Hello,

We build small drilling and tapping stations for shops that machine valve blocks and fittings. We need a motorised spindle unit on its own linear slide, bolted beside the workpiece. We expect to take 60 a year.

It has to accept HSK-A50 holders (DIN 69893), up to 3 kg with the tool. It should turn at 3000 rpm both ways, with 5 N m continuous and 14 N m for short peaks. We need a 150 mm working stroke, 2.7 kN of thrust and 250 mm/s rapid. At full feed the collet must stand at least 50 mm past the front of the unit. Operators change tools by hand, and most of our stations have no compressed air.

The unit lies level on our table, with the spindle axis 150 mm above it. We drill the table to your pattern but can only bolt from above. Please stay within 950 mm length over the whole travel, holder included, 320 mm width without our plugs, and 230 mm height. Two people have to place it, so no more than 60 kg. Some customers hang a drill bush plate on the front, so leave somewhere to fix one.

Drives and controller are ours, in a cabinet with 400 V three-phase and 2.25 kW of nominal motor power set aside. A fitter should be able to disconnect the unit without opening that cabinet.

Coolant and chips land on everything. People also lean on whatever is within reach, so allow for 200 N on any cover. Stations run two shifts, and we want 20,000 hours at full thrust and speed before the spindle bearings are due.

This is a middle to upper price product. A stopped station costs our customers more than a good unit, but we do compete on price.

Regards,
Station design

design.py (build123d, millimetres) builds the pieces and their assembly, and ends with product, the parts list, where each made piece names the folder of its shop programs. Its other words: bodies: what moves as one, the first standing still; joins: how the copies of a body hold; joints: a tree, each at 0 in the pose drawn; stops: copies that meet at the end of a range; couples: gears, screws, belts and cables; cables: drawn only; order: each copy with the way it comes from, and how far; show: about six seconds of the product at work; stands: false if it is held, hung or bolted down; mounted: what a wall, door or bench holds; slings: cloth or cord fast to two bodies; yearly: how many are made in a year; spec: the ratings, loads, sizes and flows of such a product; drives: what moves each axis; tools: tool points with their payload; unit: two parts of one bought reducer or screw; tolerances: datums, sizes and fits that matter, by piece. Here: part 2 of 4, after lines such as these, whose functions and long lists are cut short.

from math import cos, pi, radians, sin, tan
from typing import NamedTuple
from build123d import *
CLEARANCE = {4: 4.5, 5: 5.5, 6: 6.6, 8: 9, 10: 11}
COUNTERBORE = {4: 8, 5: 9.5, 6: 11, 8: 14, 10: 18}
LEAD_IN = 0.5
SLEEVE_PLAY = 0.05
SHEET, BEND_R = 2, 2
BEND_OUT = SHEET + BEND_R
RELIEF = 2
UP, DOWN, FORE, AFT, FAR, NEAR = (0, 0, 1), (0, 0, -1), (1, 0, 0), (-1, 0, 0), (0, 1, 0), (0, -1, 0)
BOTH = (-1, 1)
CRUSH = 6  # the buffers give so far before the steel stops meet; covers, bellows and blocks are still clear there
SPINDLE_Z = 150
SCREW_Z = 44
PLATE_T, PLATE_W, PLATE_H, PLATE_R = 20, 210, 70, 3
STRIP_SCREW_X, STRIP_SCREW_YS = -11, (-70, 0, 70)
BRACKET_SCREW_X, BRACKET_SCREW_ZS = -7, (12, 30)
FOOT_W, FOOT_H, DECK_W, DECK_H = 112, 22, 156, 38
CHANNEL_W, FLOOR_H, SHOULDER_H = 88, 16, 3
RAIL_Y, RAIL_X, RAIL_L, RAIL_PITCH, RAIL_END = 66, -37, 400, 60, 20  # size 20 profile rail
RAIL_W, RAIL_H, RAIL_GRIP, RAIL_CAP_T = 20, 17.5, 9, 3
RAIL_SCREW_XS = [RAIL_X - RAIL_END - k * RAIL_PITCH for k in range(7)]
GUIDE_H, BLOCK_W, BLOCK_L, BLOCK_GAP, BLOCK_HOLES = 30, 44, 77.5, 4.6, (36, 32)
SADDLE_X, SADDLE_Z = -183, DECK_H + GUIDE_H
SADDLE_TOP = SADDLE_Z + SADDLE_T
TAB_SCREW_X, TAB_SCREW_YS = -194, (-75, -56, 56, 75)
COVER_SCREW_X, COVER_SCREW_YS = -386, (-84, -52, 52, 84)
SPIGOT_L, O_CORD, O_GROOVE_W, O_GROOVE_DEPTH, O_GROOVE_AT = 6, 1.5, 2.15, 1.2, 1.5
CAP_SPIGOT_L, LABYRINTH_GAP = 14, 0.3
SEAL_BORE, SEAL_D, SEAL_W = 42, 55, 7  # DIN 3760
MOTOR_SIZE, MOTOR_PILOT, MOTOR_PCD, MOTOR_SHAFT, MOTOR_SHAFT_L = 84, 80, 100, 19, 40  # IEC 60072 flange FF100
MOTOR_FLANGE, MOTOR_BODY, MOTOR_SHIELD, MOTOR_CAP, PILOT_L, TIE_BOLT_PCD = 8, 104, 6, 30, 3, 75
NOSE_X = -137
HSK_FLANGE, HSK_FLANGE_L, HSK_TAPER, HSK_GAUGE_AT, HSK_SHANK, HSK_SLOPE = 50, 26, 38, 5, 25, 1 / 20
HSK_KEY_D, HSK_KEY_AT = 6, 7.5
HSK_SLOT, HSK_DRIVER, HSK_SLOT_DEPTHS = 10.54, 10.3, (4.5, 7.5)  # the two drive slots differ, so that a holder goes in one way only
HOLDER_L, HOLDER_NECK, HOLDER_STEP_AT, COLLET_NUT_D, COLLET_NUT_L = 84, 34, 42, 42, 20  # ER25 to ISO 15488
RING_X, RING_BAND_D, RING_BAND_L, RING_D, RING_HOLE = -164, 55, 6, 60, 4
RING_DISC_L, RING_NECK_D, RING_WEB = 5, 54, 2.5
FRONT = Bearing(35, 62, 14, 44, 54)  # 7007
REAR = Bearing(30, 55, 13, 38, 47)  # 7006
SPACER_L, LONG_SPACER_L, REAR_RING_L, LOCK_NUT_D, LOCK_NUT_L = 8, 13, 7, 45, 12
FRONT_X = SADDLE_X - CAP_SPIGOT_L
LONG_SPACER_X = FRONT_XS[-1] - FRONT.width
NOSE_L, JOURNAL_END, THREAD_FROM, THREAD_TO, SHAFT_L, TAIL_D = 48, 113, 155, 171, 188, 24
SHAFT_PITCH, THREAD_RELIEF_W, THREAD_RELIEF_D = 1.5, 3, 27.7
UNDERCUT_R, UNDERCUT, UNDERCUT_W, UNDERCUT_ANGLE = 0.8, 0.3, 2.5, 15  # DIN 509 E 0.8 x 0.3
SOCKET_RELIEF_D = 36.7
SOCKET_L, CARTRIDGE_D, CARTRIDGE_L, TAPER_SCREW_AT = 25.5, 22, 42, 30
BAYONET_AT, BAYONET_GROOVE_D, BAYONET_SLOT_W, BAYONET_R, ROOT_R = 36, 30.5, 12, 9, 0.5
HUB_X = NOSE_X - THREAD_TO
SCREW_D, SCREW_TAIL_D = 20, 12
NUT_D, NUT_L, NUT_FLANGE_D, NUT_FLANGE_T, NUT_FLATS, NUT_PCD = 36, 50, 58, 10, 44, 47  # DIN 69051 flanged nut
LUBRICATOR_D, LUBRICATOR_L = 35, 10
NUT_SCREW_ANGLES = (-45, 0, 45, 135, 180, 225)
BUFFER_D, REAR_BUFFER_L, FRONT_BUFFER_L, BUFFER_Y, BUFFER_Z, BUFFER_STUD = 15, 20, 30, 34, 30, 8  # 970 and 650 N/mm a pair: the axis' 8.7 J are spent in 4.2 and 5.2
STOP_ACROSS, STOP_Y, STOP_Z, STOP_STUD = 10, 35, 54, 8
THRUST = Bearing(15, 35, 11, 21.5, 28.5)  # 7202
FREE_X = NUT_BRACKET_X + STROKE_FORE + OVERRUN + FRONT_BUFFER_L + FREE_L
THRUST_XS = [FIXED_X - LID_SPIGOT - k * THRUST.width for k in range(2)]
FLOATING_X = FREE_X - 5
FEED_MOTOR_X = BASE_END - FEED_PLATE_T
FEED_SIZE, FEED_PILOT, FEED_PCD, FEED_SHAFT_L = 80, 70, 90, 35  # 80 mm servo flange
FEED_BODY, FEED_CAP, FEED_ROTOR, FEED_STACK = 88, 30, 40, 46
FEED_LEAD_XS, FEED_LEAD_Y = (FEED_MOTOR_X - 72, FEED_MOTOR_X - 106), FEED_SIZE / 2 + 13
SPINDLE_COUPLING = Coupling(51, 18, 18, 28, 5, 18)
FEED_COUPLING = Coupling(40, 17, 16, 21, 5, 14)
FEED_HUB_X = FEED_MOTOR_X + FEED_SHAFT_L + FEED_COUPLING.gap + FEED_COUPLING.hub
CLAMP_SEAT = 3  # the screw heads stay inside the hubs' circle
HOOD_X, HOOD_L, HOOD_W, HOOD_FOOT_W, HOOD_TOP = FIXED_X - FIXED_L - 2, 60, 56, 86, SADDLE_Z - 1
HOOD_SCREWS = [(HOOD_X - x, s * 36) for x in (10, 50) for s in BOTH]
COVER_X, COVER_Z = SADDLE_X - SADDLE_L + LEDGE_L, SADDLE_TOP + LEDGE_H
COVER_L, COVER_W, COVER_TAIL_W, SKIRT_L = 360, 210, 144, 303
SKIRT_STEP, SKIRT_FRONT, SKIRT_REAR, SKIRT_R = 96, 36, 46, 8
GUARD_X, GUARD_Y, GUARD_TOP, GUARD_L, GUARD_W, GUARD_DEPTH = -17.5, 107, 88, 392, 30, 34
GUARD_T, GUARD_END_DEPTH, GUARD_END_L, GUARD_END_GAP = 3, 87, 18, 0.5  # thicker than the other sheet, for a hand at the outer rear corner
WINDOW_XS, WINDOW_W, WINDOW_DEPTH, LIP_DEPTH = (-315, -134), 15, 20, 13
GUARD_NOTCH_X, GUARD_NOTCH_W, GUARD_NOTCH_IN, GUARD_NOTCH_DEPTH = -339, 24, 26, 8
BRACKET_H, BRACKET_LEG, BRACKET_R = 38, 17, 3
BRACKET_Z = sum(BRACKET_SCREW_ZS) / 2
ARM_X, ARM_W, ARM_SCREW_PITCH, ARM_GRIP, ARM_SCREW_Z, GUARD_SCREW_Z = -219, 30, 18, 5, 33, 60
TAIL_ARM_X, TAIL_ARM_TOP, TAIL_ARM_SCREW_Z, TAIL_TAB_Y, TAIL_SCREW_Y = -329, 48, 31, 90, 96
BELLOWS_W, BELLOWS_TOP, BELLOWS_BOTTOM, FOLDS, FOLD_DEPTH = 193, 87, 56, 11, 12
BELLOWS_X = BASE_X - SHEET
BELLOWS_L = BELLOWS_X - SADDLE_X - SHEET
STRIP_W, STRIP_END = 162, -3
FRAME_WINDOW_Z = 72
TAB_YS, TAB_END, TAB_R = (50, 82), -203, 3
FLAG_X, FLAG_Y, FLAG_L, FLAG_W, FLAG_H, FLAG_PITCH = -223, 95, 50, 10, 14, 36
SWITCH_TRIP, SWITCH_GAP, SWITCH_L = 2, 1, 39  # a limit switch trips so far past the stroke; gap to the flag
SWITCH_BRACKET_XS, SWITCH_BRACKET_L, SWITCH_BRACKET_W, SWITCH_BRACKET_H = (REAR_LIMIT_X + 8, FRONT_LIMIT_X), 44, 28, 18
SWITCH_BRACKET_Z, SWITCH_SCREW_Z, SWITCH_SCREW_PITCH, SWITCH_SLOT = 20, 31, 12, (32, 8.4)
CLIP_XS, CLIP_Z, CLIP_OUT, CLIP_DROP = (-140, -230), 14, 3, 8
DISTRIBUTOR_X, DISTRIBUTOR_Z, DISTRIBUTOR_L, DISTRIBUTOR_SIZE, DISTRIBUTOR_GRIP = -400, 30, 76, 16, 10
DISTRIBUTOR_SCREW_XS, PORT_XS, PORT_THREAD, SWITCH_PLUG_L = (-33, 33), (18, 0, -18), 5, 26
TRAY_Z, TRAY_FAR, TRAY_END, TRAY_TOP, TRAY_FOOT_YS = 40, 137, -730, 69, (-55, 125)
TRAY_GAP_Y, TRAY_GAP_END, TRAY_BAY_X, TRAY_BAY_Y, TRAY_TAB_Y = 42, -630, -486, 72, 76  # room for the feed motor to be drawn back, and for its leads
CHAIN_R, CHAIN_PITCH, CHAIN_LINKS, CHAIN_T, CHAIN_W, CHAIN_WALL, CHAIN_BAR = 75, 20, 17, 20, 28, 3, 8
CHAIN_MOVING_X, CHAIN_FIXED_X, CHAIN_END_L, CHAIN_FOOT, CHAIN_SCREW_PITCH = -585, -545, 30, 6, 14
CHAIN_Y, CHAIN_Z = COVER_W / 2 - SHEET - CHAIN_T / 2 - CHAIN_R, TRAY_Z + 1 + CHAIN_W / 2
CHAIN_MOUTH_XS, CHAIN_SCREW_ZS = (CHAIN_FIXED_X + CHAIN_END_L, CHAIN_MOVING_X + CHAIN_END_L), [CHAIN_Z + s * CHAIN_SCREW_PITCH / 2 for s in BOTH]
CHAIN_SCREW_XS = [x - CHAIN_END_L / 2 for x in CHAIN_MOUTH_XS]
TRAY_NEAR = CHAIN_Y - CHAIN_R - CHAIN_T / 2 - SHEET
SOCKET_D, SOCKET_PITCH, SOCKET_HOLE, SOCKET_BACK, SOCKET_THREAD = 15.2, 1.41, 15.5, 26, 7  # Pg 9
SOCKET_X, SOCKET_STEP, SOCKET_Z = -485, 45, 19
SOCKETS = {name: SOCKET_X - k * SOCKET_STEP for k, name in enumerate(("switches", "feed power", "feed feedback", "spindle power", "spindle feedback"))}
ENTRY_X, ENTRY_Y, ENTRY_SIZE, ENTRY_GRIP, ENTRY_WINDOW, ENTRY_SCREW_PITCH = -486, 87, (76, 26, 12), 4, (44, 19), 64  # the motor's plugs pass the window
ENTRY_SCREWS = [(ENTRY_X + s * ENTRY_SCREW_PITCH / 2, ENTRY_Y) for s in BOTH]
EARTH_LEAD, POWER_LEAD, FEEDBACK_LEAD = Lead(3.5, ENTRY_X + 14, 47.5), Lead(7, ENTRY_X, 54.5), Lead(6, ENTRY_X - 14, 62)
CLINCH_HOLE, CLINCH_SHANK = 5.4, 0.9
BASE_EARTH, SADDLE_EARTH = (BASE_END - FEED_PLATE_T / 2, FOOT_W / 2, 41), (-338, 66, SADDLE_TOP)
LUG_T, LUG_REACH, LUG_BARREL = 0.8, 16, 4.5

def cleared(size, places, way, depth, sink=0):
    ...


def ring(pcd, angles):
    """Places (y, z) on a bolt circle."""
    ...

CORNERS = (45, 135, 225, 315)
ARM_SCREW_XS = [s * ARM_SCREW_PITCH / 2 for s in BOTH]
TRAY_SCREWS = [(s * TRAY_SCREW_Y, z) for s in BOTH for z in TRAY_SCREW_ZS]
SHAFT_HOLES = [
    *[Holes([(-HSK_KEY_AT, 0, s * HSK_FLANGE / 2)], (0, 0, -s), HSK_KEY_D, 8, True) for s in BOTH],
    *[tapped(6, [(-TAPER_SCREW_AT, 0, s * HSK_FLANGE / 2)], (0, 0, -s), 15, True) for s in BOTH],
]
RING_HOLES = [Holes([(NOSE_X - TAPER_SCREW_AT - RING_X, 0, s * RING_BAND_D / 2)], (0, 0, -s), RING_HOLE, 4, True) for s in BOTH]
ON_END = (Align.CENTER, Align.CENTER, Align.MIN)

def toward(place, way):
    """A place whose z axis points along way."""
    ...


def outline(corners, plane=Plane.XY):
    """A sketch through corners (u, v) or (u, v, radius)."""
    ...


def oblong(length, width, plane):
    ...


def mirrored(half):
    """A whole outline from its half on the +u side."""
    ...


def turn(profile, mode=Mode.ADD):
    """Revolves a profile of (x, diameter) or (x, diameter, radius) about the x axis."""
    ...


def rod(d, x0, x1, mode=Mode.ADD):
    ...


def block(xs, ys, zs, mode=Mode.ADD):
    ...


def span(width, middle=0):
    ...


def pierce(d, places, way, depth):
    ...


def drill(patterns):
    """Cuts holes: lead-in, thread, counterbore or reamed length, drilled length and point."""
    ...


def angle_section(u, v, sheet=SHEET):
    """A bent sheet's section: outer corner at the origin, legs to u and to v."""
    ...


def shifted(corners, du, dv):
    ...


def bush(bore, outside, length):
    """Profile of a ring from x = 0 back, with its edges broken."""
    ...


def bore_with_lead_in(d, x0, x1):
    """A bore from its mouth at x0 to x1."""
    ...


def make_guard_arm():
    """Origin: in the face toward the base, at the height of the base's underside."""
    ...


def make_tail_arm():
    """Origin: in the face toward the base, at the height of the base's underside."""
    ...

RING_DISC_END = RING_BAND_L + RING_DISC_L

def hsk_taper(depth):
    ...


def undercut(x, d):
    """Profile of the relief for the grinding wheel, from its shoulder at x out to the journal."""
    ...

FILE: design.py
SHAFT_OUTSIDE = [(0, HSK_FLANGE - 2 * LEAD_IN), (-LEAD_IN, HSK_FLANGE), (LEAD_IN - NOSE_L, HSK_FLANGE), (-NOSE_L, HSK_FLANGE - 2 * LEAD_IN),
                 *undercut(-NOSE_L, FRONT.bore), (1 - JOURNAL_END, FRONT.bore), (-JOURNAL_END, FRONT.bore - 2), *undercut(-JOURNAL_END, REAR.bore),
                 (SHAFT_PITCH - THREAD_TO, REAR.bore), (-THREAD_TO, REAR.bore - 2 * SHAFT_PITCH),
                 (-THREAD_TO, TAIL_D, UNDERCUT_R), (1 - SHAFT_L, TAIL_D), (-SHAFT_L, TAIL_D - 2)]
TAPER_L = SOCKET_L - 3
SOCKET_RELIEF = [(-SOCKET_L, SOCKET_RELIEF_D, UNDERCUT_R), (-TAPER_L - 1, SOCKET_RELIEF_D), (-TAPER_L, hsk_taper(TAPER_L))]
SHAFT_INSIDE = [(0, hsk_taper(0) + 2 * LEAD_IN), (-LEAD_IN, hsk_taper(LEAD_IN)), *SOCKET_RELIEF[::-1],
                (-SOCKET_L, CARTRIDGE_D + 2 * LEAD_IN), (-SOCKET_L - LEAD_IN, CARTRIDGE_D), (-CARTRIDGE_L, CARTRIDGE_D)]
THREAD_RELIEF_X = THREAD_RELIEF_W / 2 - THREAD_FROM


def make_spindle_shaft():
    """Origin: on the axis, in the HSK face."""
    with BuildPart() as shaft:
        turn([*SHAFT_OUTSIDE, (-SHAFT_L, 0), (-CARTRIDGE_L, 0), *SHAFT_INSIDE[::-1]])
        with Locations(toward((THREAD_RELIEF_X, 0, 0), FORE)):
            Torus((THREAD_RELIEF_D + THREAD_RELIEF_W) / 2, THREAD_RELIEF_W / 2, mode=Mode.SUBTRACT)
        turn([(-BAYONET_AT, 0), (-BAYONET_AT, BAYONET_GROOVE_D, ROOT_R), (-CARTRIDGE_L, BAYONET_GROOVE_D, ROOT_R), (-CARTRIDGE_L, 0)], Mode.SUBTRACT)
        extrude(oblong(2 * BAYONET_R + BAYONET_SLOT_W, BAYONET_SLOT_W, Plane.YZ), -BAYONET_AT - 1, mode=Mode.SUBTRACT)
        drill(SHAFT_HOLES)
    return shaft.part


RING_L = RING_X - FRONT_X
RING_SEAT = RING_X - NOSE_X + NOSE_L
RING_HUB_AT = RING_SEAT + RING_WEB
RING_FRONT = [(0, RING_BAND_D - 2 * LEAD_IN), (-LEAD_IN, RING_BAND_D), (-RING_BAND_L, RING_BAND_D, ROOT_R), (-RING_BAND_L, RING_D - 2 * LEAD_IN),
              (-RING_BAND_L - LEAD_IN, RING_D), (-RING_DISC_END, RING_D)]
RING_BACK = [(-RING_L, SEAL_BORE - 2 * LEAD_IN), (3 * LEAD_IN - RING_L, SEAL_BORE), (-RING_HUB_AT, SEAL_BORE, ROOT_R), (-RING_HUB_AT, RING_NECK_D),
             (-RING_DISC_END, RING_NECK_D, ROOT_R)]
RING_INSIDE = [(0, HSK_FLANGE + 2 * LEAD_IN), (-LEAD_IN, HSK_FLANGE + 0.1), (-RING_SEAT, HSK_FLANGE + 0.1, ROOT_R),
               (-RING_SEAT, FRONT.bore + 2 * LEAD_IN), (-RING_SEAT - LEAD_IN, FRONT.bore + SLEEVE_PLAY), (-RING_L, FRONT.bore + SLEEVE_PLAY)]


def make_nose_ring():
    """Origin: on the axis, in the front face. It turns in the front cap as a labyrinth, and the shaft seal runs on its hardened hub."""
    with BuildPart() as nose_ring:
        turn(RING_FRONT + RING_BACK[::-1] + RING_INSIDE[::-1])
        drill(RING_HOLES)
    return nose_ring.part


INNER_SPACER = bush(FRONT.bore + SLEEVE_PLAY, FRONT.inner, SPACER_L)
OUTER_SPACER = bush(FRONT.outer, FRONT.outside - SLEEVE_PLAY, SPACER_L)


def make_inner_spacer():
    with BuildPart() as spacer:
        turn(INNER_SPACER)
    return spacer.part


def make_outer_spacer():
    with BuildPart() as spacer:
        turn(OUTER_SPACER)
    return spacer.part


LONG_STEP = LONG_SPACER_X - NOSE_X + JOURNAL_END + 1
LONG_OUTSIDE = [(0, FRONT.inner - 2 * LEAD_IN), (-LEAD_IN, FRONT.inner), (3 - LONG_SPACER_L, FRONT.inner), (-LONG_SPACER_L, REAR.inner)]
LONG_INSIDE = [(0, FRONT.bore + 2 * LEAD_IN), (-LEAD_IN, FRONT.bore + SLEEVE_PLAY), (-LONG_STEP, FRONT.bore + SLEEVE_PLAY),
               (-LONG_STEP, REAR.bore + 2 * LEAD_IN), (-LONG_STEP - LEAD_IN, REAR.bore + SLEEVE_PLAY), (-LONG_SPACER_L, REAR.bore + SLEEVE_PLAY)]


def make_long_spacer():
    with BuildPart() as spacer:
        turn(LONG_OUTSIDE + LONG_INSIDE[::-1])
    return spacer.part


REAR_RING_D, REAR_RING_HUB = REAR.outside - 2 * LABYRINTH_GAP, 1
REAR_GROOVE_W, REAR_GROOVE_D = 2, 50
REAR_GROOVE_X = -(REAR_RING_L + REAR_RING_HUB) / 2
REAR_RING_OUTSIDE = [(0, REAR.inner), (-REAR_RING_HUB, REAR.inner), (-REAR_RING_HUB, REAR_RING_D), (-REAR_RING_L, REAR_RING_D)]
REAR_RING_INSIDE = [(0, REAR.bore + 2 * LEAD_IN), (-LEAD_IN, REAR.bore + SLEEVE_PLAY), (-REAR_RING_L, REAR.bore + SLEEVE_PLAY)]


def make_rear_labyrinth_ring():
    front, back = span(REAR_GROOVE_W, REAR_GROOVE_X)
    with BuildPart() as labyrinth:
        turn(REAR_RING_OUTSIDE + REAR_RING_INSIDE[::-1])
        turn([(front, REAR_GROOVE_D), (front, REAR.outside), (back, REAR.outside), (back, REAR_GROOVE_D)], Mode.SUBTRACT)
    return labyrinth.part


# ================================================================ made pieces: sheet metal
COVER_FLAT = COVER_W / 2 - BEND_OUT


def make_rear_cover():
    """Origin: middle of the front edge, underside of the top."""
    side = COVER_W / 2
    section = mirrored([(side, SHEET, BEND_OUT), (side, -SKIRT_REAR), (side - SHEET, -SKIRT_REAR), (side - SHEET, 0, BEND_R)])
    tail = [(-SKIRT_L, -COVER_FLAT), (-SKIRT_L, COVER_FLAT), (-COVER_L, COVER_TAIL_W / 2), (-COVER_L, -COVER_TAIL_W / 2)]
    side_view = [(0, SHEET), (0, -SKIRT_FRONT), (-SKIRT_STEP, -SKIRT_FRONT), (-SKIRT_STEP, -SKIRT_REAR), (-SKIRT_L, -SKIRT_REAR, SKIRT_R), (-SKIRT_L, SHEET)]
    with BuildPart() as cover:
        extrude(outline(section, Plane.YZ), SKIRT_L, dir=AFT)
        extrude(outline(side_view, Plane.XZ), COVER_W, both=True, mode=Mode.INTERSECT)
        extrude(outline(tail), SHEET, dir=UP)
        pierce(CLEARANCE[5], [(COVER_SCREW_X - COVER_X, y, 0) for y in COVER_SCREW_YS], UP, SHEET)
        # for the cable entry and the chain's moving end
        with BuildSketch():
            with Locations((ENTRY_X - COVER_X, ENTRY_Y)):
                RectangleRounded(*ENTRY_WINDOW, TAB_R)
        extrude(amount=SHEET, mode=Mode.SUBTRACT)
        pierce(CLINCH_HOLE, [(x - COVER_X, y, 0) for x, y in ENTRY_SCREWS], UP, SHEET)
        pierce(CLEARANCE[4], [(CHAIN_SCREW_XS[1] - COVER_X, side, z - COVER_Z) for z in CHAIN_SCREW_ZS], NEAR, SHEET)
    return cover.part


GUARD_CORNER = BEND_OUT + 1  # relief where two bends meet


def make_side_guard(side=1):
    """Origin: where the top, the inner face of the wall and the front meet. side: 1 far, -1 near."""
    window = [x - GUARD_X for x in WINDOW_XS]
    notch = GUARD_NOTCH_X - GUARD_X
    corner = GUARD_CORNER + GUARD_T - SHEET
    with BuildPart() as guard:
        extrude(outline(angle_section(GUARD_W, -GUARD_DEPTH, GUARD_T), Plane.YZ), GUARD_L, dir=AFT)
        block((0, -corner), (0, corner), (0, -GUARD_DEPTH), Mode.SUBTRACT)
        # the deep front end, bent outward from the wall
        extrude(outline(angle_section(-GUARD_END_L, GUARD_W, GUARD_T), Plane.XY.offset(-corner)), GUARD_END_DEPTH - corner, dir=DOWN)
        block((0, -GUARD_T), (corner, GUARD_W), (-corner, -GUARD_T - GUARD_END_GAP))
        # the long window, with a lip turned down along its outer edge
        block(window, (0, WINDOW_W + corner), (0, -WINDOW_DEPTH), Mode.SUBTRACT)
        lip = shifted(angle_section(2 * BEND_OUT, -LIP_DEPTH, GUARD_T), WINDOW_W, 0)
        extrude(outline(lip, Plane.YZ.offset(window[0] + RELIEF)), window[1] - window[0] - 2 * RELIEF, dir=FORE)
        # the round-ended notch behind it
        block(span(GUARD_NOTCH_W, notch), (0, GUARD_NOTCH_IN - GUARD_NOTCH_W / 2), (0, -GUARD_NOTCH_DEPTH), Mode.SUBTRACT)
        pierce(GUARD_NOTCH_W, [(notch, GUARD_NOTCH_IN - GUARD_NOTCH_W / 2, 0)], DOWN, BEND_OUT)
        pierce(CLEARANCE[5], [(ARM_X + x - GUARD_X, 0, GUARD_SCREW_Z - GUARD_TOP) for x in ARM_SCREW_XS], FAR, GUARD_T)
        # the tab that lies on the tail arm
        tab = shifted(angle_section(TAIL_TAB_Y - GUARD_Y - GUARD_T, GUARD_TOP - GUARD_DEPTH - TAIL_ARM_TOP, GUARD_T), GUARD_T, TAIL_ARM_TOP - GUARD_TOP)
        extrude(outline(tab, Plane.YZ.offset(TAIL_ARM_X - GUARD_X)), ARM_W / 2, both=True)
        pierce(CLEARANCE[5], [(TAIL_ARM_X + x - GUARD_X, TAIL_SCREW_Y - GUARD_Y, TAIL_ARM_TOP - GUARD_TOP) for x in ARM_SCREW_XS], UP, GUARD_T)
        if side < 0:
            mirror(about=Plane.XZ, mode=Mode.REPLACE)
    return guard.part


def make_far_guard():
    return make_side_guard(1)


def make_near_guard():
    return make_side_guard(-1)


def make_guard_bracket():
    """Origin: the outer corner, at half height."""
    with BuildPart() as bracket:
        extrude(outline(angle_section(-GUARD_X, BRACKET_LEG)), BRACKET_H / 2, both=True)
        fillet(bracket.edges().filter_by(Axis.Y).group_by(Axis.X)[-1], BRACKET_R)
        pierce(CLEARANCE[4], [(BRACKET_SCREW_X - GUARD_X, 0, z - BRACKET_Z) for z in BRACKET_SCREW_ZS], FAR, SHEET)
    return bracket.part


STRIP_L = STRIP_END - BELLOWS_X


def make_front_bellows_frame():
    """Origin: the face toward the bellows, level with the top of the end plate. The strip is bent out of its window."""
    top, foot, leg = BELLOWS_TOP - PLATE_H, BELLOWS_BOTTOM - PLATE_H, STRIP_W / 2 + RELIEF
    frame_outline = mirrored([(leg, GUARD_CORNER), (leg, foot), (BELLOWS_W / 2, foot), (BELLOWS_W / 2, top)])
    plan = [(-1, -STRIP_W / 2), (STRIP_L, -STRIP_W / 2, TAB_R), (STRIP_L, STRIP_W / 2, TAB_R), (-1, STRIP_W / 2)]
    with BuildPart() as frame:
        extrude(outline(angle_section(STRIP_L, top), Plane.XZ), STRIP_W / 2, both=True)
        extrude(outline(plan), top, dir=UP, mode=Mode.INTERSECT)
        extrude(outline(frame_outline, Plane.YZ), SHEET, dir=FORE)
        pierce(CLEARANCE[4], [(STRIP_SCREW_X - BELLOWS_X, y, 0) for y in STRIP_SCREW_YS], UP, SHEET)
    return frame.part


REAR_FRAME_X, REAR_FRAME_Z = SADDLE_X + SHEET, SADDLE_TOP + SHEET
TAB_L = REAR_FRAME_X - TAB_END


def make_rear_bellows_frame():
    """Origin: the face toward the bellows, level with the top of its two tabs."""
    top, foot, window = (z - REAR_FRAME_Z for z in (BELLOWS_TOP, BELLOWS_BOTTOM, FRAME_WINDOW_Z))
    frame_outline = mirrored([(STRIP_W / 2, window), (STRIP_W / 2, foot), (BELLOWS_W / 2, foot), (BELLOWS_W / 2, top),
                              (TAB_YS[1] + RELIEF, top), (TAB_YS[1] + RELIEF, -GUARD_CORNER), (TAB_YS[0] - RELIEF, -GUARD_CORNER), (TAB_YS[0] - RELIEF, top)])
    with BuildPart() as frame:
        extrude(outline(frame_outline, Plane.YZ), SHEET, dir=AFT)
        for s in BOTH:
            extrude(outline(angle_section(-TAB_L, -2 * BEND_OUT), Plane.XZ.offset(-s * TAB_YS[0])), TAB_YS[1] - TAB_YS[0], dir=(0, s, 0))
        fillet(frame.edges().filter_by(Axis.Z).group_by(Axis.X)[0], TAB_R)
        pierce(CLEARANCE[4], [(TAB_SCREW_X - REAR_FRAME_X, y, 0) for y in TAB_SCREW_YS], DOWN, SHEET)
    return frame.part


def make_coupling_guard():
    """A hat section over the feed coupling. Origin: middle of its front end, level with its feet."""
    top, side, foot = HOOD_TOP - FLOOR_H, HOOD_W / 2, HOOD_FOOT_W / 2
    section = mirrored([(side, top, BEND_OUT), (side, SHEET, BEND_R), (foot, SHEET), (foot, 0), (side - SHEET, 0, BEND_OUT), (side - SHEET, top - SHEET, BEND_R)])
    with BuildPart() as hood:
        extrude(outline(section, Plane.YZ), HOOD_L, dir=AFT)
        pierce(CLEARANCE[4], [(x - HOOD_X, y, 0) for x, y in HOOD_SCREWS], UP, SHEET)
    return hood.part


def make_switch_bracket():
    """Its slot is open to the front, so that a switch slides in with its nuts and its lead. Origin: the outer corner, at half length."""
    with BuildPart() as bracket:
        extrude(outline(angle_section(SWITCH_BRACKET_W, SWITCH_BRACKET_H), Plane.YZ), SWITCH_BRACKET_L / 2, both=True)
        extrude(oblong(2 * SWITCH_SLOT[0], SWITCH_SLOT[1], Plane((SWITCH_SLOT[0] / 2, FLAG_Y - DECK_W / 2, 0))), SHEET, mode=Mode.SUBTRACT)
        pierce(CLEARANCE[5], [(s * SWITCH_SCREW_PITCH / 2, 0, SWITCH_SCREW_Z - SWITCH_BRACKET_Z) for s in BOTH], FAR, SHEET)
    return bracket.part


TRAY_XS = (FEED_MOTOR_X - BEND_OUT - RELIEF, TRAY_END + BEND_OUT + RELIEF)
TRAY_STRAP_Z = TRAY_Z - SHEET + BEND_OUT + RELIEF
TRAY_GAP = [(TRAY_BAY_X, TRAY_GAP_Y), (TRAY_BAY_X, TRAY_BAY_Y, TAB_R), (TRAY_GAP_END, TRAY_BAY_Y, TAB_R), (TRAY_GAP_END, -TRAY_GAP_Y, TAB_R), (CHAIN_MOUTH_XS[0], -TRAY_GAP_Y, TAB_R)]


def make_cable_tray():
    """The chain runs over its shelf and the fixed leads lie under it; the far wall takes the sockets. Origin: the product's."""
    (front, back), under, near, far = TRAY_XS, TRAY_Z - SHEET, TRAY_NEAR + BEND_OUT + 1, TRAY_FAR - BEND_OUT - 1
    shelf = [(back, near), (back, far), (front, far), (front, TRAY_GAP_Y), *TRAY_GAP, (CHAIN_MOUTH_XS[0], near)]
    with BuildPart() as tray:
        extrude(outline(shelf, Plane.XY.offset(under)), SHEET, dir=UP)
        # the far wall and the rear foot stand on the table
        extrude(outline(shifted(angle_section(far - TRAY_FAR, -TRAY_Z), TRAY_FAR, TRAY_Z), Plane.YZ.offset(back)), front - back, dir=FORE)
        extrude(outline(shifted(angle_section(back - TRAY_END, -TRAY_Z), TRAY_END, TRAY_Z), Plane.XZ.offset(-TRAY_FOOT_YS[0])), TRAY_FOOT_YS[1] - TRAY_FOOT_YS[0], dir=FAR)
        # the near wall runs on as a strap; its end and the far tab lie on the feed motor plate
        extrude(outline(shifted(angle_section(near - TRAY_NEAR, TRAY_TOP - under), TRAY_NEAR, under), Plane.YZ.offset(back)), CHAIN_MOUTH_XS[0] - back, dir=FORE)
        strap = shifted(angle_section(CHAIN_MOUTH_XS[0] - FEED_MOTOR_X, -TRAY_GAP_Y - TRAY_NEAR), FEED_MOTOR_X, TRAY_NEAR)
        extrude(outline(strap, Plane.XY.offset(TRAY_STRAP_Z)), TRAY_TOP - TRAY_STRAP_Z, dir=UP)
        tab = shifted(angle_section(front - FEED_MOTOR_X, TRAY_TOP - under), FEED_MOTOR_X, under)
        extrude(outline(tab, Plane.XZ.offset(-TRAY_GAP_Y)), TRAY_TAB_Y - TRAY_GAP_Y, dir=FAR)
        pierce(CLEARANCE[6], [(FEED_MOTOR_X, y, z) for y, z in TRAY_SCREWS], AFT, SHEET)
        pierce(CLEARANCE[4], [(CHAIN_SCREW_XS[0], TRAY_NEAR, z) for z in CHAIN_SCREW_ZS], FAR, SHEET)
        pierce(SOCKET_HOLE, [(x, TRAY_FAR, SOCKET_Z) for x in SOCKETS.values()], NEAR, SHEET)
    return tray.part


# ================================================================ bought pieces: guides and screw
def rail_section(play=0):
    w, h = RAIL_W / 2 + play, RAIL_H + play
    return mirrored([(w - 0.7, 0), (w, 0.7), (w, 6 + play), (w - 2.5, 8.5 + play), (w - 2.5, 11 - play), (w, 13.5 - play), (w, h - 1), (w - 1, h)])


def make_rail():
    places = [(x - RAIL_X, 0, RAIL_H) for x in RAIL_SCREW_XS]
    with BuildPart() as rail:
        extrude(outline(rail_section(), Plane.YZ), RAIL_L, dir=AFT)
        pierce(6, places, DOWN, RAIL_H)
        pierce(COUNTERBORE[5], places, DOWN, RAIL_H - RAIL_GRIP)
    return rail.part


def make_rail_cap():
    """It closes a rail's counterbore flush, so that the wipers pass no chips. Origin: its top."""
    with BuildPart() as cap:
        r = COUNTERBORE[5] / 2 + 0.02
        revolve(outline([(0, 0), (r, 0), (r, LEAD_IN - RAIL_CAP_T), (r - LEAD_IN, -RAIL_CAP_T), (0, -RAIL_CAP_T)], Plane.XZ), Axis.Z)
    return cap.part


BLOCK_TAPS = [(i * BLOCK_HOLES[0] / 2, j * BLOCK_HOLES[1] / 2, GUIDE_H) for i in BOTH for j in BOTH]


def make_guide_block():
    """Origin: on the rail's seat. Steel body, two end caps with wipers, and an angled grease nipple that points up."""
    with BuildPart() as carriage:
        block(span(50.5), span(BLOCK_W), (BLOCK_GAP, GUIDE_H))
        block(span(BLOCK_L), span(BLOCK_W - 1), (BLOCK_GAP, GUIDE_H - 1))
        extrude(outline(rail_section(0.02), Plane.YZ), BLOCK_L, both=True, mode=Mode.SUBTRACT)
        with Locations(toward((-BLOCK_L / 2, 0, 24), AFT)):
            Cylinder(4, 4, align=ON_END)
            Cylinder(3, 11, align=ON_END)
        with Locations((-BLOCK_L / 2 - 8, 0, 24)):
            Cylinder(2.4, 9, align=ON_END)
        with Locations((-BLOCK_L / 2 - 8, 0, 34)):
            Sphere(3.25)
        pierce(5, BLOCK_TAPS, DOWN, 6)
    return carriage.part


CIRCLIP_GROOVE, CIRCLIP_T = 14.3, 1  # DIN 471 for 15


def make_ball_screw():
    """Origin: on its axis, in the plane of the end plate's front."""
    shoulder, tail, tight = FLOATING_X - THRUST.width, FEED_HUB_X + 1, THRUST.bore + 0.01
    with BuildPart() as screw:
        turn([(FREE_X - 1, 0), (FREE_X - 1, THRUST.bore - 1), (FREE_X - 1.5, THRUST.bore), (FLOATING_X + 1.1, THRUST.bore), (FLOATING_X + 1.1, CIRCLIP_GROOVE),
              (FLOATING_X, CIRCLIP_GROOVE), (FLOATING_X, tight), (shoulder, tight), (shoulder, SCREW_D), (THRUST_XS[0], SCREW_D),
              (THRUST_XS[0], THRUST.bore), (tail + 0.5, THRUST.bore), (tail, THRUST.bore - 1), (tail, SCREW_TAIL_D),
              (FEED_HUB_X - FEED_COUPLING.hub + 0.5, SCREW_TAIL_D), (FEED_HUB_X - FEED_COUPLING.hub, SCREW_TAIL_D - 1), (FEED_HUB_X - FEED_COUPLING.hub, 0)])
    return screw.part


def make_ball_nut():
    """Origin: in the flange's seating face. The lubricator sits ahead of the flange."""
    front, back, body = NUT_FLANGE_T + LUBRICATOR_L, NUT_FLANGE_T - NUT_L, NUT_D - 0.02
    with BuildPart() as nut:
        turn([(front, SCREW_D + 0.06), (front, LUBRICATOR_D), (NUT_FLANGE_T, LUBRICATOR_D), (NUT_FLANGE_T, NUT_FLANGE_D), (0, NUT_FLANGE_D),
              (0, body), (back + 1, body), (back, body - 2), (back, SCREW_D + 0.06)])
        block(span(3 * NUT_L), span(2 * NUT_FLANGE_D), span(NUT_FLATS), Mode.INTERSECT)
        pierce(CLEARANCE[6], [(0, y, z) for y, z in ring(NUT_PCD, NUT_SCREW_ANGLES)], FORE, NUT_FLANGE_T)
    return nut.part


def make_inner_ring(size):
    with BuildPart() as race:
        turn(bush(size.bore, size.inner, size.width))
    return race.part


def make_outer_ring(size):
    c, w, cage = 0.3, size.width, size.inner + 0.1
    with BuildPart() as race:
        turn([(0, size.outer), (0, size.outside - 2 * c), (-c, size.outside), (c - w, size.outside), (-w, size.outside - 2 * c), (-w, size.outer),
              (1 - w, size.outer), (1 - w, cage), (-1, cage), (-1, size.outer)])
    return race.part


def make_lock_nut(size, d, length):
    """A slotted precision lock nut, with a boss as wide as the bearing's inner ring."""
    with BuildPart() as nut:
        turn([(0, size.bore), (0, size.inner), (-2, size.inner), (-2, d), (0.5 - length, d), (-length, d - 1), (-length, size.bore)])
        with Locations(Plane.YZ.offset(-length)):
            with PolarLocations(d / 2, 4):
                Box(4, 4, length - 1, align=ON_END, mode=Mode.SUBTRACT)
    return nut.part


def make_circlip():
    with BuildPart() as clip:
        rod(18.6, 0, CIRCLIP_T)
        rod(CIRCLIP_GROOVE, 0, CIRCLIP_T, Mode.SUBTRACT)
        block((0, CIRCLIP_T), span(2), (0, 10), Mode.SUBTRACT)
    return clip.part


def make_buffer(length):
    """Origin: its seat; it points along +x."""
    with BuildPart() as buffer:
        turn([(-BUFFER_STUD, 0), (-BUFFER_STUD, 4), (0, 4), (0, BUFFER_D), (length - 2, BUFFER_D), (length, BUFFER_D - 3), (length, 0)])
    return buffer.part


def make_stop_bolt(length):
    """Origin: its seat; it points along +x."""
    with BuildPart() as bolt:
        with BuildSketch(Plane.YZ):
            RegularPolygon(STOP_ACROSS / 2, 6, major_radius=False, rotation=30)
        extrude(amount=length)
        rod(5, 0, -STOP_STUD)
    return bolt.part


def make_shaft_seal():
    """Origin: its open side, which faces the coolant."""
    case, lip = SEAL_D + 0.04, SEAL_BORE - 0.3
    with BuildPart() as seal:
        turn([(0, case - 3), (0, case - 1), (-LEAD_IN, case), (-SEAL_W, case), (-SEAL_W, SEAL_BORE + 2), (-2, lip), (-1, SEAL_BORE + 2), (-1, SEAL_BORE + 5),
              (1.5 - SEAL_W, SEAL_BORE + 5), (1.5 - SEAL_W, case - 3)])
    return seal.part


JAW_ANGLE = 24


def sectors(inner, outer, angle, count, first):
    """A sketch across the axis of count sectors between two diameters."""
    with BuildSketch(Plane.YZ) as sketch:
        with PolarLocations(0, count, first):
            Polygon((0, 0), (outer, -outer * tan(radians(angle / 2))), (outer, outer * tan(radians(angle / 2))), align=None)
        Circle(outer / 2, mode=Mode.INTERSECT)
        Circle(inner / 2, mode=Mode.SUBTRACT)
    return sketch.sketch


def make_coupling_hub(size, bore):
    """Origin: its back; the jaws point along -x. Slit on top, with the clamp screw across it."""
    seat = (-size.hub / 2, CLAMP_SEAT, size.screw_r)
    with BuildPart() as hub:
        rod(size.d, 0, -size.hub)
        extrude(sectors(size.root, size.d, JAW_ANGLE, 4, 45), size.hub + size.gap - 2, dir=AFT)
        bore_with_lead_in(bore, 0, -size.hub)
        block((0, -size.hub), span(1.5), (0, size.d), Mode.SUBTRACT)
        pierce(COUNTERBORE[size.screw] - 0.5, [seat], FAR, size.d)
        pierce(CLEARANCE[size.screw], [seat], NEAR, CLAMP_SEAT)
        pierce(size.screw, [seat], NEAR, size.d)
    return hub.part


def make_spider(size):
    with BuildPart() as spider:
        extrude(sectors(size.root - 3, size.d - 1, 45 - JAW_ANGLE, 8, 22.5), size.gap, dir=AFT)
        rod(size.root - 0.5, 0, -size.gap)
        rod(size.root - 7, 0, -size.gap, Mode.SUBTRACT)
    return spider.part


# ================================================================ bought pieces: servo motors
JOURNAL_D, END_WALL, WINDING_HEAD, ENCODER_SHAFT = 20, 12, 11, 9


def motor_section(size):
    """Square, with each corner cut back in facets to pass a screw."""
    h = size / 2
    corner = [(h, h - 19), (h - 5, h - 13.5), (h - 9, h - 13.5), (h - 13.5, h - 9), (h - 13.5, h - 5), (h - 19, h)]
    return mirrored([(y, -z) for y, z in corner[::-1]] + corner)


def feed_section():
    h, notch = FEED_SIZE / 2, 26
    return mirrored([(notch, -h), (notch, -notch, 5), (h, -notch), (h, notch), (notch, notch, 5), (notch, h)])

def motor_case(size, section, pilot, pcd, length, room):
    """Flange, pilot and case of a servo motor, from its flange face back."""
    extrude(outline(mirrored([(size / 2, -size / 2, 5), (size / 2, size / 2, 5)]), Plane.YZ), MOTOR_FLANGE, dir=AFT)
    extrude(outline(section, Plane.YZ), length, dir=AFT)
    turn([(0, 0), (0, pilot - 0.02), (PILOT_L - 0.5, pilot - 0.02), (PILOT_L, pilot - 1), (PILOT_L, 0)])
    rod(room, -END_WALL, -length, Mode.SUBTRACT)
    rod(JOURNAL_D + 0.06, PILOT_L, -END_WALL, Mode.SUBTRACT)
    pierce(CLEARANCE[6], [(0, y, z) for y, z in ring(pcd, CORNERS)], AFT, MOTOR_FLANGE)


def make_stator(room, rotor, stack, length):
    """Laminated stack with both winding heads, in the middle of the case's room."""
    back, front = span(stack, -(length + END_WALL) / 2)
    with BuildPart() as stator:
        turn([(front + WINDING_HEAD, rotor + 4), (front + WINDING_HEAD, room - 6), (front, room - 6), (front, room), (back, room), (back, room - 6),
              (back - WINDING_HEAD, room - 6), (back - WINDING_HEAD, rotor + 4), (back, rotor + 4), (back, rotor + 1), (front, rotor + 1), (front, rotor + 4)])
    return stator.part


def make_rotor(shaft_l, rotor, stack, length):
    """Shaft, magnet drum and the encoder's code disc."""
    back, front = span(stack, -(length + END_WALL) / 2)
    shield = -length - MOTOR_SHIELD
    with BuildPart() as armature:
        turn([(shaft_l, 0), (shaft_l, MOTOR_SHAFT - 1), (shaft_l - 0.5, MOTOR_SHAFT), (PILOT_L, MOTOR_SHAFT), (PILOT_L, JOURNAL_D), (-END_WALL - 0.05, JOURNAL_D),
              (-END_WALL - 0.05, JOURNAL_D + 6), (front, JOURNAL_D + 6), (front, rotor), (back, rotor), (back, JOURNAL_D + 6), (0.05 - length, JOURNAL_D + 6),
              (0.05 - length, JOURNAL_D), (shield - 1, JOURNAL_D), (shield - 1, ENCODER_SHAFT), (shield - 8, ENCODER_SHAFT), (shield - 8, 36), (shield - 9, 36), (shield - 9, 0)])
    return armature.part


MOTOR_ROOM, FEED_ROOM, ENCODER_ROOM, ENCODER_BOARD_AT = 76, 68, 56, 11


def make_spindle_motor_case():
    with BuildPart() as case:
        motor_case(MOTOR_SIZE, motor_section(MOTOR_SIZE), MOTOR_PILOT, MOTOR_PCD, MOTOR_BODY, MOTOR_ROOM)
    return case.part


def make_spindle_motor_shield():
    """The rear bearing shield between case and cap."""
    with BuildPart() as shield:
        extrude(outline(motor_section(MOTOR_SIZE), Plane.YZ), MOTOR_SHIELD, dir=AFT)
        rod(JOURNAL_D + 0.06, 0, -MOTOR_SHIELD, Mode.SUBTRACT)
    return shield.part


def make_spindle_motor_cap():
    with BuildPart() as cap:
        with BuildSketch(Plane.YZ):
            Circle(MOTOR_SIZE / 2 - 2)
            RectangleRounded(MOTOR_SIZE, 34, 3)
            RectangleRounded(34, MOTOR_SIZE, 3)
            with Locations(*ring(TIE_BOLT_PCD, CORNERS)):
                Circle(7)
        extrude(amount=-MOTOR_CAP)
        rod(ENCODER_ROOM, 0, 4 - MOTOR_CAP, Mode.SUBTRACT)
        pierce(7, [(-MOTOR_CAP, y, z) for y, z in ring(TIE_BOLT_PCD, CORNERS)], FORE, 3)
    return cap.part


def make_motor_plug(size):
    """An angled plug on its flange. Origin: on top of the motor; the cable leaves along +y."""
    flange, half = 4.5, size.width / 2
    with BuildPart() as plug:
        with BuildSketch():
            RectangleRounded(size.width, size.width, size.width / 3)
        extrude(amount=flange)
        chamfer(plug.edges().group_by(Axis.Z)[-1], 1)
        with BuildPart() as barrel:
            with Locations(toward((0, half, size.height), NEAR)):
                Cylinder(size.barrel / 2, size.width - 1, align=ON_END)
            fillet(barrel.edges().sort_by(Axis.Y)[0], size.barrel / 3)
            split(bisect_by=Plane.XY.offset(1))
        pierce(3.5, [(s * (half - 3.5), 0, flange) for s in BOTH], DOWN, 1.5)
    return plug.part


def make_encoder_board():
    """The encoder's board with its read head and plug."""
    with BuildPart() as board:
        rod(ENCODER_ROOM, 0, -1.6)
        block((0, 1.4), span(8), (10, 17))
        block((-1.6, -3), span(12), span(12))
        block((-1.6, -7), span(12), (16, 21))
    return board.part


def make_feed_motor_case():
    with BuildPart() as case:
        motor_case(FEED_SIZE, feed_section(), FEED_PILOT, FEED_PCD, FEED_BODY, FEED_ROOM)
        block(span(20, FEED_LEAD_XS[0] - FEED_MOTOR_X), (FEED_SIZE / 2, FEED_LEAD_Y), span(18))
    return case.part


def make_feed_motor_cap():
    """Rear bearing shield and encoder cover."""
    with BuildPart() as cap:
        extrude(outline(feed_section(), Plane.YZ), FEED_CAP, dir=AFT)
        rod(JOURNAL_D + 0.06, 0, -MOTOR_SHIELD, Mode.SUBTRACT)
        rod(ENCODER_ROOM, -MOTOR_SHIELD, 3 - FEED_CAP, Mode.SUBTRACT)
        block(span(18, FEED_LEAD_XS[1] - FEED_MOTOR_X + FEED_BODY), (FEED_SIZE / 2, FEED_LEAD_Y), span(16))
    return cap.part


# ================================================================ bought pieces: tool holder and clamping
SHANK_BORE, SHANK_ROOM, SHOULDER_AT, SHANK_FLOOR = 26, 32, 11.5, 10
SHOULDER_END = SHOULDER_AT + (SHANK_ROOM - SHANK_BORE) / 2 / tan(radians(30))
NUT_AT = HOLDER_L - COLLET_NUT_L
HOLDER_END, COLLET_D, COLLET_L, COLLET_BORE = HOLDER_L - 8, 25, 34, 16
COLLET_TAIL = COLLET_D - 2 * (COLLET_L - 8) * tan(radians(8))


def make_tool_holder():
    """HSK-A50 collet chuck. Origin: the face that meets the spindle."""
    with BuildPart() as holder:
        turn([(-HSK_SHANK, SHANK_BORE), (-HSK_SHANK, hsk_taper(HSK_SHANK) - 1), (0.5 - HSK_SHANK, hsk_taper(HSK_SHANK - 0.5)), (0, hsk_taper(0)),
              (0, HSK_FLANGE - 0.6), (0.3, HSK_FLANGE), (14.5, HSK_FLANGE), (16.1, 44.5), (16.1, 43), (19.9, 43), (19.9, 44.5), (21.5, HSK_FLANGE),
              (HSK_FLANGE_L - 0.5, HSK_FLANGE), (HSK_FLANGE_L, HSK_FLANGE - 1), (HSK_FLANGE_L, 42), (HSK_FLANGE_L + 3, 42), (HSK_FLANGE_L + 3, HOLDER_NECK + 3),
              (HSK_FLANGE_L + 5, HOLDER_NECK + 0.6), (HOLDER_STEP_AT, HOLDER_NECK + 0.6), (HOLDER_STEP_AT, HOLDER_NECK),
              (NUT_AT - 1, HOLDER_NECK), (NUT_AT - 1, 32), (HOLDER_END, 32), (HOLDER_END, COLLET_D),
              (HOLDER_L - COLLET_L, COLLET_TAIL), (HSK_FLANGE_L + 8, COLLET_TAIL), (HSK_FLANGE_L + 8, 10), (SHANK_FLOOR, 10), (SHANK_FLOOR, SHANK_BORE),
              (0, SHANK_BORE), (-1.5, SHANK_ROOM), (-SHOULDER_AT, SHANK_ROOM), (-SHOULDER_END, SHANK_BORE)])
        for s, width in ((1, 14), (-1, 12)):  # gripper slots
            with BuildSketch(Plane.XY.offset(s * 21)):
                with Locations((HSK_FLANGE_L, 0)):
                    SlotOverall(38, width)
            extrude(amount=s * 5, mode=Mode.SUBTRACT)
        pierce(10, [(7, -HSK_FLANGE / 2, 0)], FAR, 4)  # data chip pocket
        pierce(HSK_KEY_D, [(-HSK_KEY_AT, 0, HSK_FLANGE)], DOWN, 2 * HSK_FLANGE)
        for s, depth in zip(BOTH, HSK_SLOT_DEPTHS):  # drive slots
            block((-HSK_SHANK, depth - HSK_SHANK), span(HSK_SLOT), (0, s * HSK_FLANGE), Mode.SUBTRACT)
    return holder.part


def make_collet():
    """Origin: its front face."""
    with BuildPart() as collet:
        turn([(0, COLLET_BORE), (0, 21), (-4, 26), (-5, 26), (-5, 23), (-7, 23), (-7, COLLET_D), (-8, COLLET_D), (-COLLET_L, COLLET_TAIL), (-COLLET_L, COLLET_BORE)])
        with Locations(Plane.YZ.offset(-26)):
            with PolarLocations(COLLET_D / 2, 8):
                Box(12, 0.8, 26, align=ON_END, mode=Mode.SUBTRACT)
    return collet.part


def make_collet_nut():
    """Origin: its front face."""
    with BuildPart() as nut:
        turn([(0, 21), (0, 31), (-4, COLLET_NUT_D), (0.5 - COLLET_NUT_L, COLLET_NUT_D), (-COLLET_NUT_L, COLLET_NUT_D - 1), (-COLLET_NUT_L, 32), (-6, 32), (-6, 26), (-4, 26)])
        for k in range(6):  # spanner slots
            with BuildSketch(Plane.XY.rotated((60 * k, 0, 0)).offset(COLLET_NUT_D / 2 - 2.5)):
                SlotOverall(28, 5)
            extrude(amount=3, mode=Mode.SUBTRACT)
    return nut.part


JAW_W, JAW_XS, JAW_FOOT, JAW_TRAVEL, JAW_SCREW_D, JAW_SCREW_L = 12, (-2, -16), 8, 3.4, 8, 23
TAPER_SCREW_L, TAPER_TIP_L, TAPER_TIP_R = 12, 5, 7  # they back out of the cartridge inside the nose ring
EJECTOR_Z = 10.5


def make_cartridge():
    """Body of the manual clamping cartridge. Origin: the HSK face.

    Its bayonet lugs take the clamping force. The taper screws stand in grooves along the axis, and only keep it from turning.
    """
    head, tail, floor, end = SHANK_BORE - 0.4, CARTRIDGE_D - 0.02, 0.1 - SOCKET_L, 0.5 - CARTRIDGE_L
    lug = BAYONET_SLOT_W - 0.4
    with BuildPart() as body:
        turn([(SHANK_FLOOR - 0.5, 0), (SHANK_FLOOR - 0.5, head - 3), (SHANK_FLOOR - 2, head), (floor, head), (floor, tail), (end + 1, tail), (end, tail - 2), (end, 0)])
        extrude(oblong(2 * BAYONET_R + lug, lug, Plane((end, 0, 0), UP, FORE)), -BAYONET_AT - end)
        for s, depth in zip(BOTH, HSK_SLOT_DEPTHS):
            block((floor, depth - 0.5 - HSK_SHANK), span(HSK_DRIVER), (0, s * 17))  # drive lug
            block(JAW_XS, span(JAW_W + 0.2), (s * (JAW_FOOT - JAW_TRAVEL - 0.1), s * head), Mode.SUBTRACT)
            groove = mirrored([(1.75, s * TAPER_TIP_R), (3, s * (TAPER_TIP_R + TAPER_TIP_L))])
            extrude(outline(groove, Plane.YZ.offset(-TAPER_SCREW_AT)), 3.5, both=True, mode=Mode.SUBTRACT)
        pierce(JAW_SCREW_D + 0.1, [(-HSK_KEY_AT, 0, head)], DOWN, 2 * head)
        pierce(3, [(SHANK_FLOOR, 0, EJECTOR_Z)], AFT, SHANK_FLOOR - JAW_XS[0])
    return body.part


def make_clamp_jaw():
    """Its back bears on the 30 degree shoulder in the shank."""
    top = SHANK_ROOM - 0.4
    flank = lambda x: SHANK_ROOM - 2 * (-x - SHOULDER_AT) * tan(radians(30))
    knee = -SHOULDER_AT - 0.2 / tan(radians(30))
    with BuildPart() as jaw:
        turn([(JAW_XS[0], 0), (JAW_XS[0], top), (knee, top), (JAW_XS[1], flank(JAW_XS[1])), (JAW_XS[1], 0)])
        block(JAW_XS, span(JAW_W), (JAW_FOOT, top), Mode.INTERSECT)
        pierce(JAW_SCREW_D, [(-HSK_KEY_AT, 0, top)], DOWN, top)
    return jaw.part


def hex_socket(across, top, depth):
    with BuildSketch(Plane.XY.offset(top)) as socket:
        RegularPolygon(across / 2, 6, major_radius=False)
    extrude(socket.sketch, depth, dir=DOWN, mode=Mode.SUBTRACT)


def make_jaw_screw():
    """Right hand above, left hand below; a 4 mm key turns it."""
    with BuildPart() as screw:
        Cylinder(JAW_SCREW_D / 2, JAW_SCREW_L)
        hex_socket(4, JAW_SCREW_L / 2, 4)
    return screw.part


def make_ejector_pin():
    with BuildPart() as pin:
        rod(3, JAW_XS[0], SHANK_FLOOR - 0.3)
    return pin.part


def make_taper_screw():
    with BuildPart() as screw:
        revolve(outline([(0, 0), (3, 0), (3, TAPER_TIP_L - TAPER_SCREW_L), (1.75, -TAPER_SCREW_L), (0, -TAPER_SCREW_L)], Plane.XZ), Axis.Z)
        hex_socket(3, 0, 3.5)
    return screw.part


# ================================================================ bought pieces: bellows, electrics, fasteners
def make_bellows():
    """Origin: its front end, at the base's underside."""
    collar, cloth = 1, 1.2
    step = (BELLOWS_L - 2 * collar) / FOLDS / 2

    def arch(x, inset, bottom):
        return outline(mirrored([(BELLOWS_W / 2 - inset, bottom), (BELLOWS_W / 2 - inset, BELLOWS_TOP - inset)]), Plane.YZ.offset(x))

    folds = [(-collar - k * step, FOLD_DEPTH * (k % 2)) for k in range(2 * FOLDS + 1)]
    with BuildPart() as bellows:
        loft([arch(x, inset, BELLOWS_BOTTOM) for x, inset in folds], ruled=True)
        loft([arch(x, inset + cloth, BELLOWS_BOTTOM - 1) for x, inset in folds], ruled=True, mode=Mode.SUBTRACT)
        for x in (0, collar - BELLOWS_L):
            extrude(arch(x, 0, BELLOWS_BOTTOM) - arch(x, FOLD_DEPTH, BELLOWS_BOTTOM - 1), collar, dir=AFT)
    return bellows.part


def make_proximity_switch():
    """Origin: the sensing face."""
    with BuildPart() as switch:
        revolve(outline([(0, 0), (3.4, 0), (3.4, -1), (4, -1), (4, -SWITCH_L), (0, -SWITCH_L)], Plane.XZ), Axis.Z)
    return switch.part


def make_switch_plug():
    """M8 plug to IEC 61076-2. Origin: the seat of its coupling screw; the lead leaves along +z."""
    with BuildPart() as plug:
        revolve(outline([(0, -PORT_THREAD), (4, -PORT_THREAD), (4, 0), (5, 0), (5, 8), (4.5, 8), (4.5, 18), (2.5, SWITCH_PLUG_L), (0, SWITCH_PLUG_L)], Plane.XZ), Axis.Z)
    return plug.part


def make_distributor():
    """Three keyed M8 ports on one trunk lead. Origin: middle of the face toward the base."""
    screws = [(x, DISTRIBUTOR_SIZE, 0) for x in DISTRIBUTOR_SCREW_XS]
    with BuildPart() as box:
        block(span(DISTRIBUTOR_L), (0, DISTRIBUTOR_SIZE), span(DISTRIBUTOR_SIZE))
        drill([cleared(4, screws, NEAR, DISTRIBUTOR_SIZE, DISTRIBUTOR_SIZE - DISTRIBUTOR_GRIP)])
        pierce(8, [(x, DISTRIBUTOR_SIZE, 0) for x in PORT_XS], NEAR, PORT_THREAD + 2)
    return box.part


def make_panel_socket():
    """M12 receptacle to IEC 61076-2 with its coding key and a moulded strain relief; it goes in from behind the wall. Origin: the seat of its flange."""
    mouth = SOCKET_THREAD + 10
    with BuildPart() as socket:
        turn([(-SOCKET_BACK, 0), (-SOCKET_BACK, 10), (-3, 14), (-3, 19), (0, 19), (0, SOCKET_D), (SOCKET_THREAD, SOCKET_D), (SOCKET_THREAD, 12), (mouth, 12),
              (mouth, 9), (mouth - 8, 9), (mouth - 8, 0)])
        block((mouth - 8, mouth - 1), span(1.5), (3.5, 5))
    return socket.part


def make_nut(size, across, height):
    with BuildPart() as nut:
        with BuildSketch():
            RegularPolygon(across / 2, 6, major_radius=False)
            Circle(size / 2, mode=Mode.SUBTRACT)
        extrude(amount=height)
    return nut.part


def make_cable_entry():
    """A split frame that closes round leads which have their plugs on, and grips them. Origin: middle of its seat."""
    length, width, height = ENTRY_SIZE
    screws = [(x - ENTRY_X, 0, height) for x, _ in ENTRY_SCREWS]
    with BuildPart() as entry:
        with BuildSketch():
            RectangleRounded(length, width, 5)
        extrude(amount=height)
        drill([cleared(4, screws, DOWN, height, height - ENTRY_GRIP)])
        for lead in (EARTH_LEAD, POWER_LEAD, FEEDBACK_LEAD):
            pierce(lead.d, [(lead.x - ENTRY_X, 0, 0)], UP, height)
    return entry.part


def make_clinch_nut():
    """For M4. Origin: the face on the sheet."""
    with BuildPart() as nut:
        revolve(outline([(2, 2), (3.95, 2), (3.95, 0), (CLINCH_HOLE / 2, 0), (CLINCH_HOLE / 2, -CLINCH_SHANK), (2, -CLINCH_SHANK)], Plane.XZ), Axis.Z)
    return nut.part


CHAIN_TAPS = [(-CHAIN_END_L / 2, CHAIN_T / 2, z - CHAIN_Z) for z in CHAIN_SCREW_ZS]


def make_chain_end():
    """An end bracket of the energy chain; the leads are tied to its two bars. Origin: middle of its mouth; its foot looks along +y."""
    room = CHAIN_W - 2 * CHAIN_WALL
    with BuildPart() as bracket:
        block((0, -CHAIN_END_L), span(CHAIN_T), span(CHAIN_W))
        block((0, -CHAIN_END_L), (CHAIN_T / 2 - CHAIN_FOOT, CHAIN_WALL - CHAIN_T / 2), span(room), Mode.SUBTRACT)
        block((-CHAIN_BAR, CHAIN_BAR - CHAIN_END_L), (0, -CHAIN_T), span(room), Mode.SUBTRACT)
        pierce(4, CHAIN_TAPS, NEAR, CHAIN_FOOT)
    return bracket.part


def make_cap_screw(size, length):
    """ISO 4762."""
    head, key = {4: (7, 3), 5: (8.5, 4), 6: (10, 5), 8: (13, 6)}[size]
    r, edge = size / 2, size / 10
    with BuildPart() as screw:
        revolve(outline([(0, -length), (r - 0.5, -length), (r, 0.5 - length), (r, 0), (head / 2, 0), (head / 2, size - edge), (head / 2 - edge, size), (0, size)], Plane.XZ), Axis.Z)
        hex_socket(key, size, 0.55 * size)
    return screw.part


def make_button_screw(size, length):
    """ISO 7380."""
    r, head, height = size / 2, 0.95 * size, 0.55 * size
    with BuildPart() as screw:
        with BuildSketch(Plane.XZ):
            with BuildLine():
                Polyline((0.42 * head, height), (0, height), (0, -length), (r - 0.5, -length), (r, 0.5 - length), (r, 0), (head, 0), (head, 0.15 * height))
                RadiusArc((head, 0.15 * height), (0.42 * head, height), -1.1 * size)
            make_face()
        revolve(axis=Axis.Z)
        hex_socket({4: 2.5, 5: 3}[size], height, 0.6 * height)
    return screw.part


def make_dowel(d, length):
    """ISO 2338."""
    with BuildPart() as dowel:
        Cylinder(d / 2, length, align=ON_END)
        chamfer(dowel.edges().filter_by(GeomType.CIRCLE), d / 10)
    return dowel.part


WASHER_T = 0.8


def make_washer():
    """ISO 7089 for M4."""
    with BuildPart() as washer:
        Cylinder(4.5, WASHER_T, align=ON_END)
        Cylinder(2.15, WASHER_T, align=ON_END, mode=Mode.SUBTRACT)
    return washer.part


def make_cable_clip():
    """Origin: on its screw's axis, in the face toward the base."""
    with BuildPart() as clip:
        block(span(10), (0, 1), (5, -CLIP_DROP))
        with Locations(toward((-5, CLIP_OUT, -CLIP_DROP), FORE)):
            Cylinder(CLIP_OUT - 0.2, 10, align=ON_END)
            Cylinder(1.5, 10, align=ON_END, mode=Mode.SUBTRACT)
        pierce(CLEARANCE[4], [(0, 0, 0)], FAR, 1)
    return clip.part


def make_lock_washer():
    """DIN 6798 A for M5, pressed flat."""
    with BuildPart() as washer:
        with BuildSketch():
            Circle(5)
            Circle(2.65, mode=Mode.SUBTRACT)
            with PolarLocations(5, 12):
                Rectangle(2, 0.6, mode=Mode.SUBTRACT)
        extrude(amount=1)
    return washer.part


def make_earth_lug():
    """A ring terminal for M5; its barrel points along +x."""
    with BuildPart() as lug:
        Cylinder(5, LUG_T, align=ON_END)
        block((0, LUG_REACH), span(4), (0, LUG_T))
        with Locations(toward((LUG_REACH, 0, LUG_BARREL / 2 + 0.1), AFT)):
            Cylinder(LUG_BARREL / 2, LUG_REACH / 2, align=ON_END)
        Cylinder(2.65, LUG_T, align=ON_END, mode=Mode.SUBTRACT)
    return lug.part


def make_o_ring(bore):
    with BuildPart() as o_ring:
        Torus((bore + O_CORD) / 2, O_CORD / 2)
    return o_ring.part


def on_spindle(x, roll=0):
    return Pos(x, 0, SPINDLE_Z) * Rot(roll, 0, 0)


def on_screw(x, roll=0):
    return Pos(x, 0, SCREW_Z) * Rot(roll, 0, 0)


def clamp_screw_in(hub, size):
    return hub * toward((-size.hub / 2, CLAMP_SEAT, size.screw_r), FAR)


if __name__ == "__main__":
    turned_round = Rot(0, 0, 180)
    spindle_hub, feed_hub = on_spindle(HUB_X), on_screw(FEED_HUB_X)
    motor_hub = on_spindle(HUB_X - 2 * SPINDLE_COUPLING.hub - SPINDLE_COUPLING.gap, 45) * turned_round
    feed_motor_hub = on_screw(FEED_HUB_X - 2 * FEED_COUPLING.hub - FEED_COUPLING.gap, 45) * turned_round
    o_ring_at = O_GROOVE_AT + O_GROOVE_W / 2
    motor_top = SPINDLE_Z + MOTOR_SIZE / 2
    earth_points = [Plane(BASE_EARTH, DOWN, FAR).location, Plane(SADDLE_EARTH, AFT, UP).location]
    guard_points = [*(toward((ARM_X + x, s * (GUARD_Y + GUARD_T), GUARD_SCREW_Z), (0, s, 0)) for s in BOTH for x in ARM_SCREW_XS),
                    *(Pos(TAIL_ARM_X + x, s * TAIL_SCREW_Y, TAIL_ARM_TOP + GUARD_T) for s in BOTH for x in ARM_SCREW_XS)]
    arm_points = [toward((arm_x + x, s * (DECK_W / 2 + ARM_GRIP), z), (0, s, 0))
                  for arm_x, z in ((ARM_X, ARM_SCREW_Z), (TAIL_ARM_X, TAIL_ARM_SCREW_Z)) for s in BOTH for x in ARM_SCREW_XS]
    chain_ends = [Pos(x, CHAIN_Y + s * CHAIN_R, CHAIN_Z) * Rot(90 - 90 * s, 0, 0) for s, x in zip(BOTH, CHAIN_MOUTH_XS)]
    earth_lug, lock_washer, chain_end = make_earth_lug(), make_lock_washer(), make_chain_end()
    rail, guide_block, arm, bracket = make_rail(), make_guide_block(), make_guard_arm(), make_guard_bracket()
    rail_cap, tail_arm, rear_stop, front_stop = make_rail_cap(), make_tail_arm(), make_stop_bolt(REAR_BUFFER_L - CRUSH), make_stop_bolt(FRONT_BUFFER_L - CRUSH)
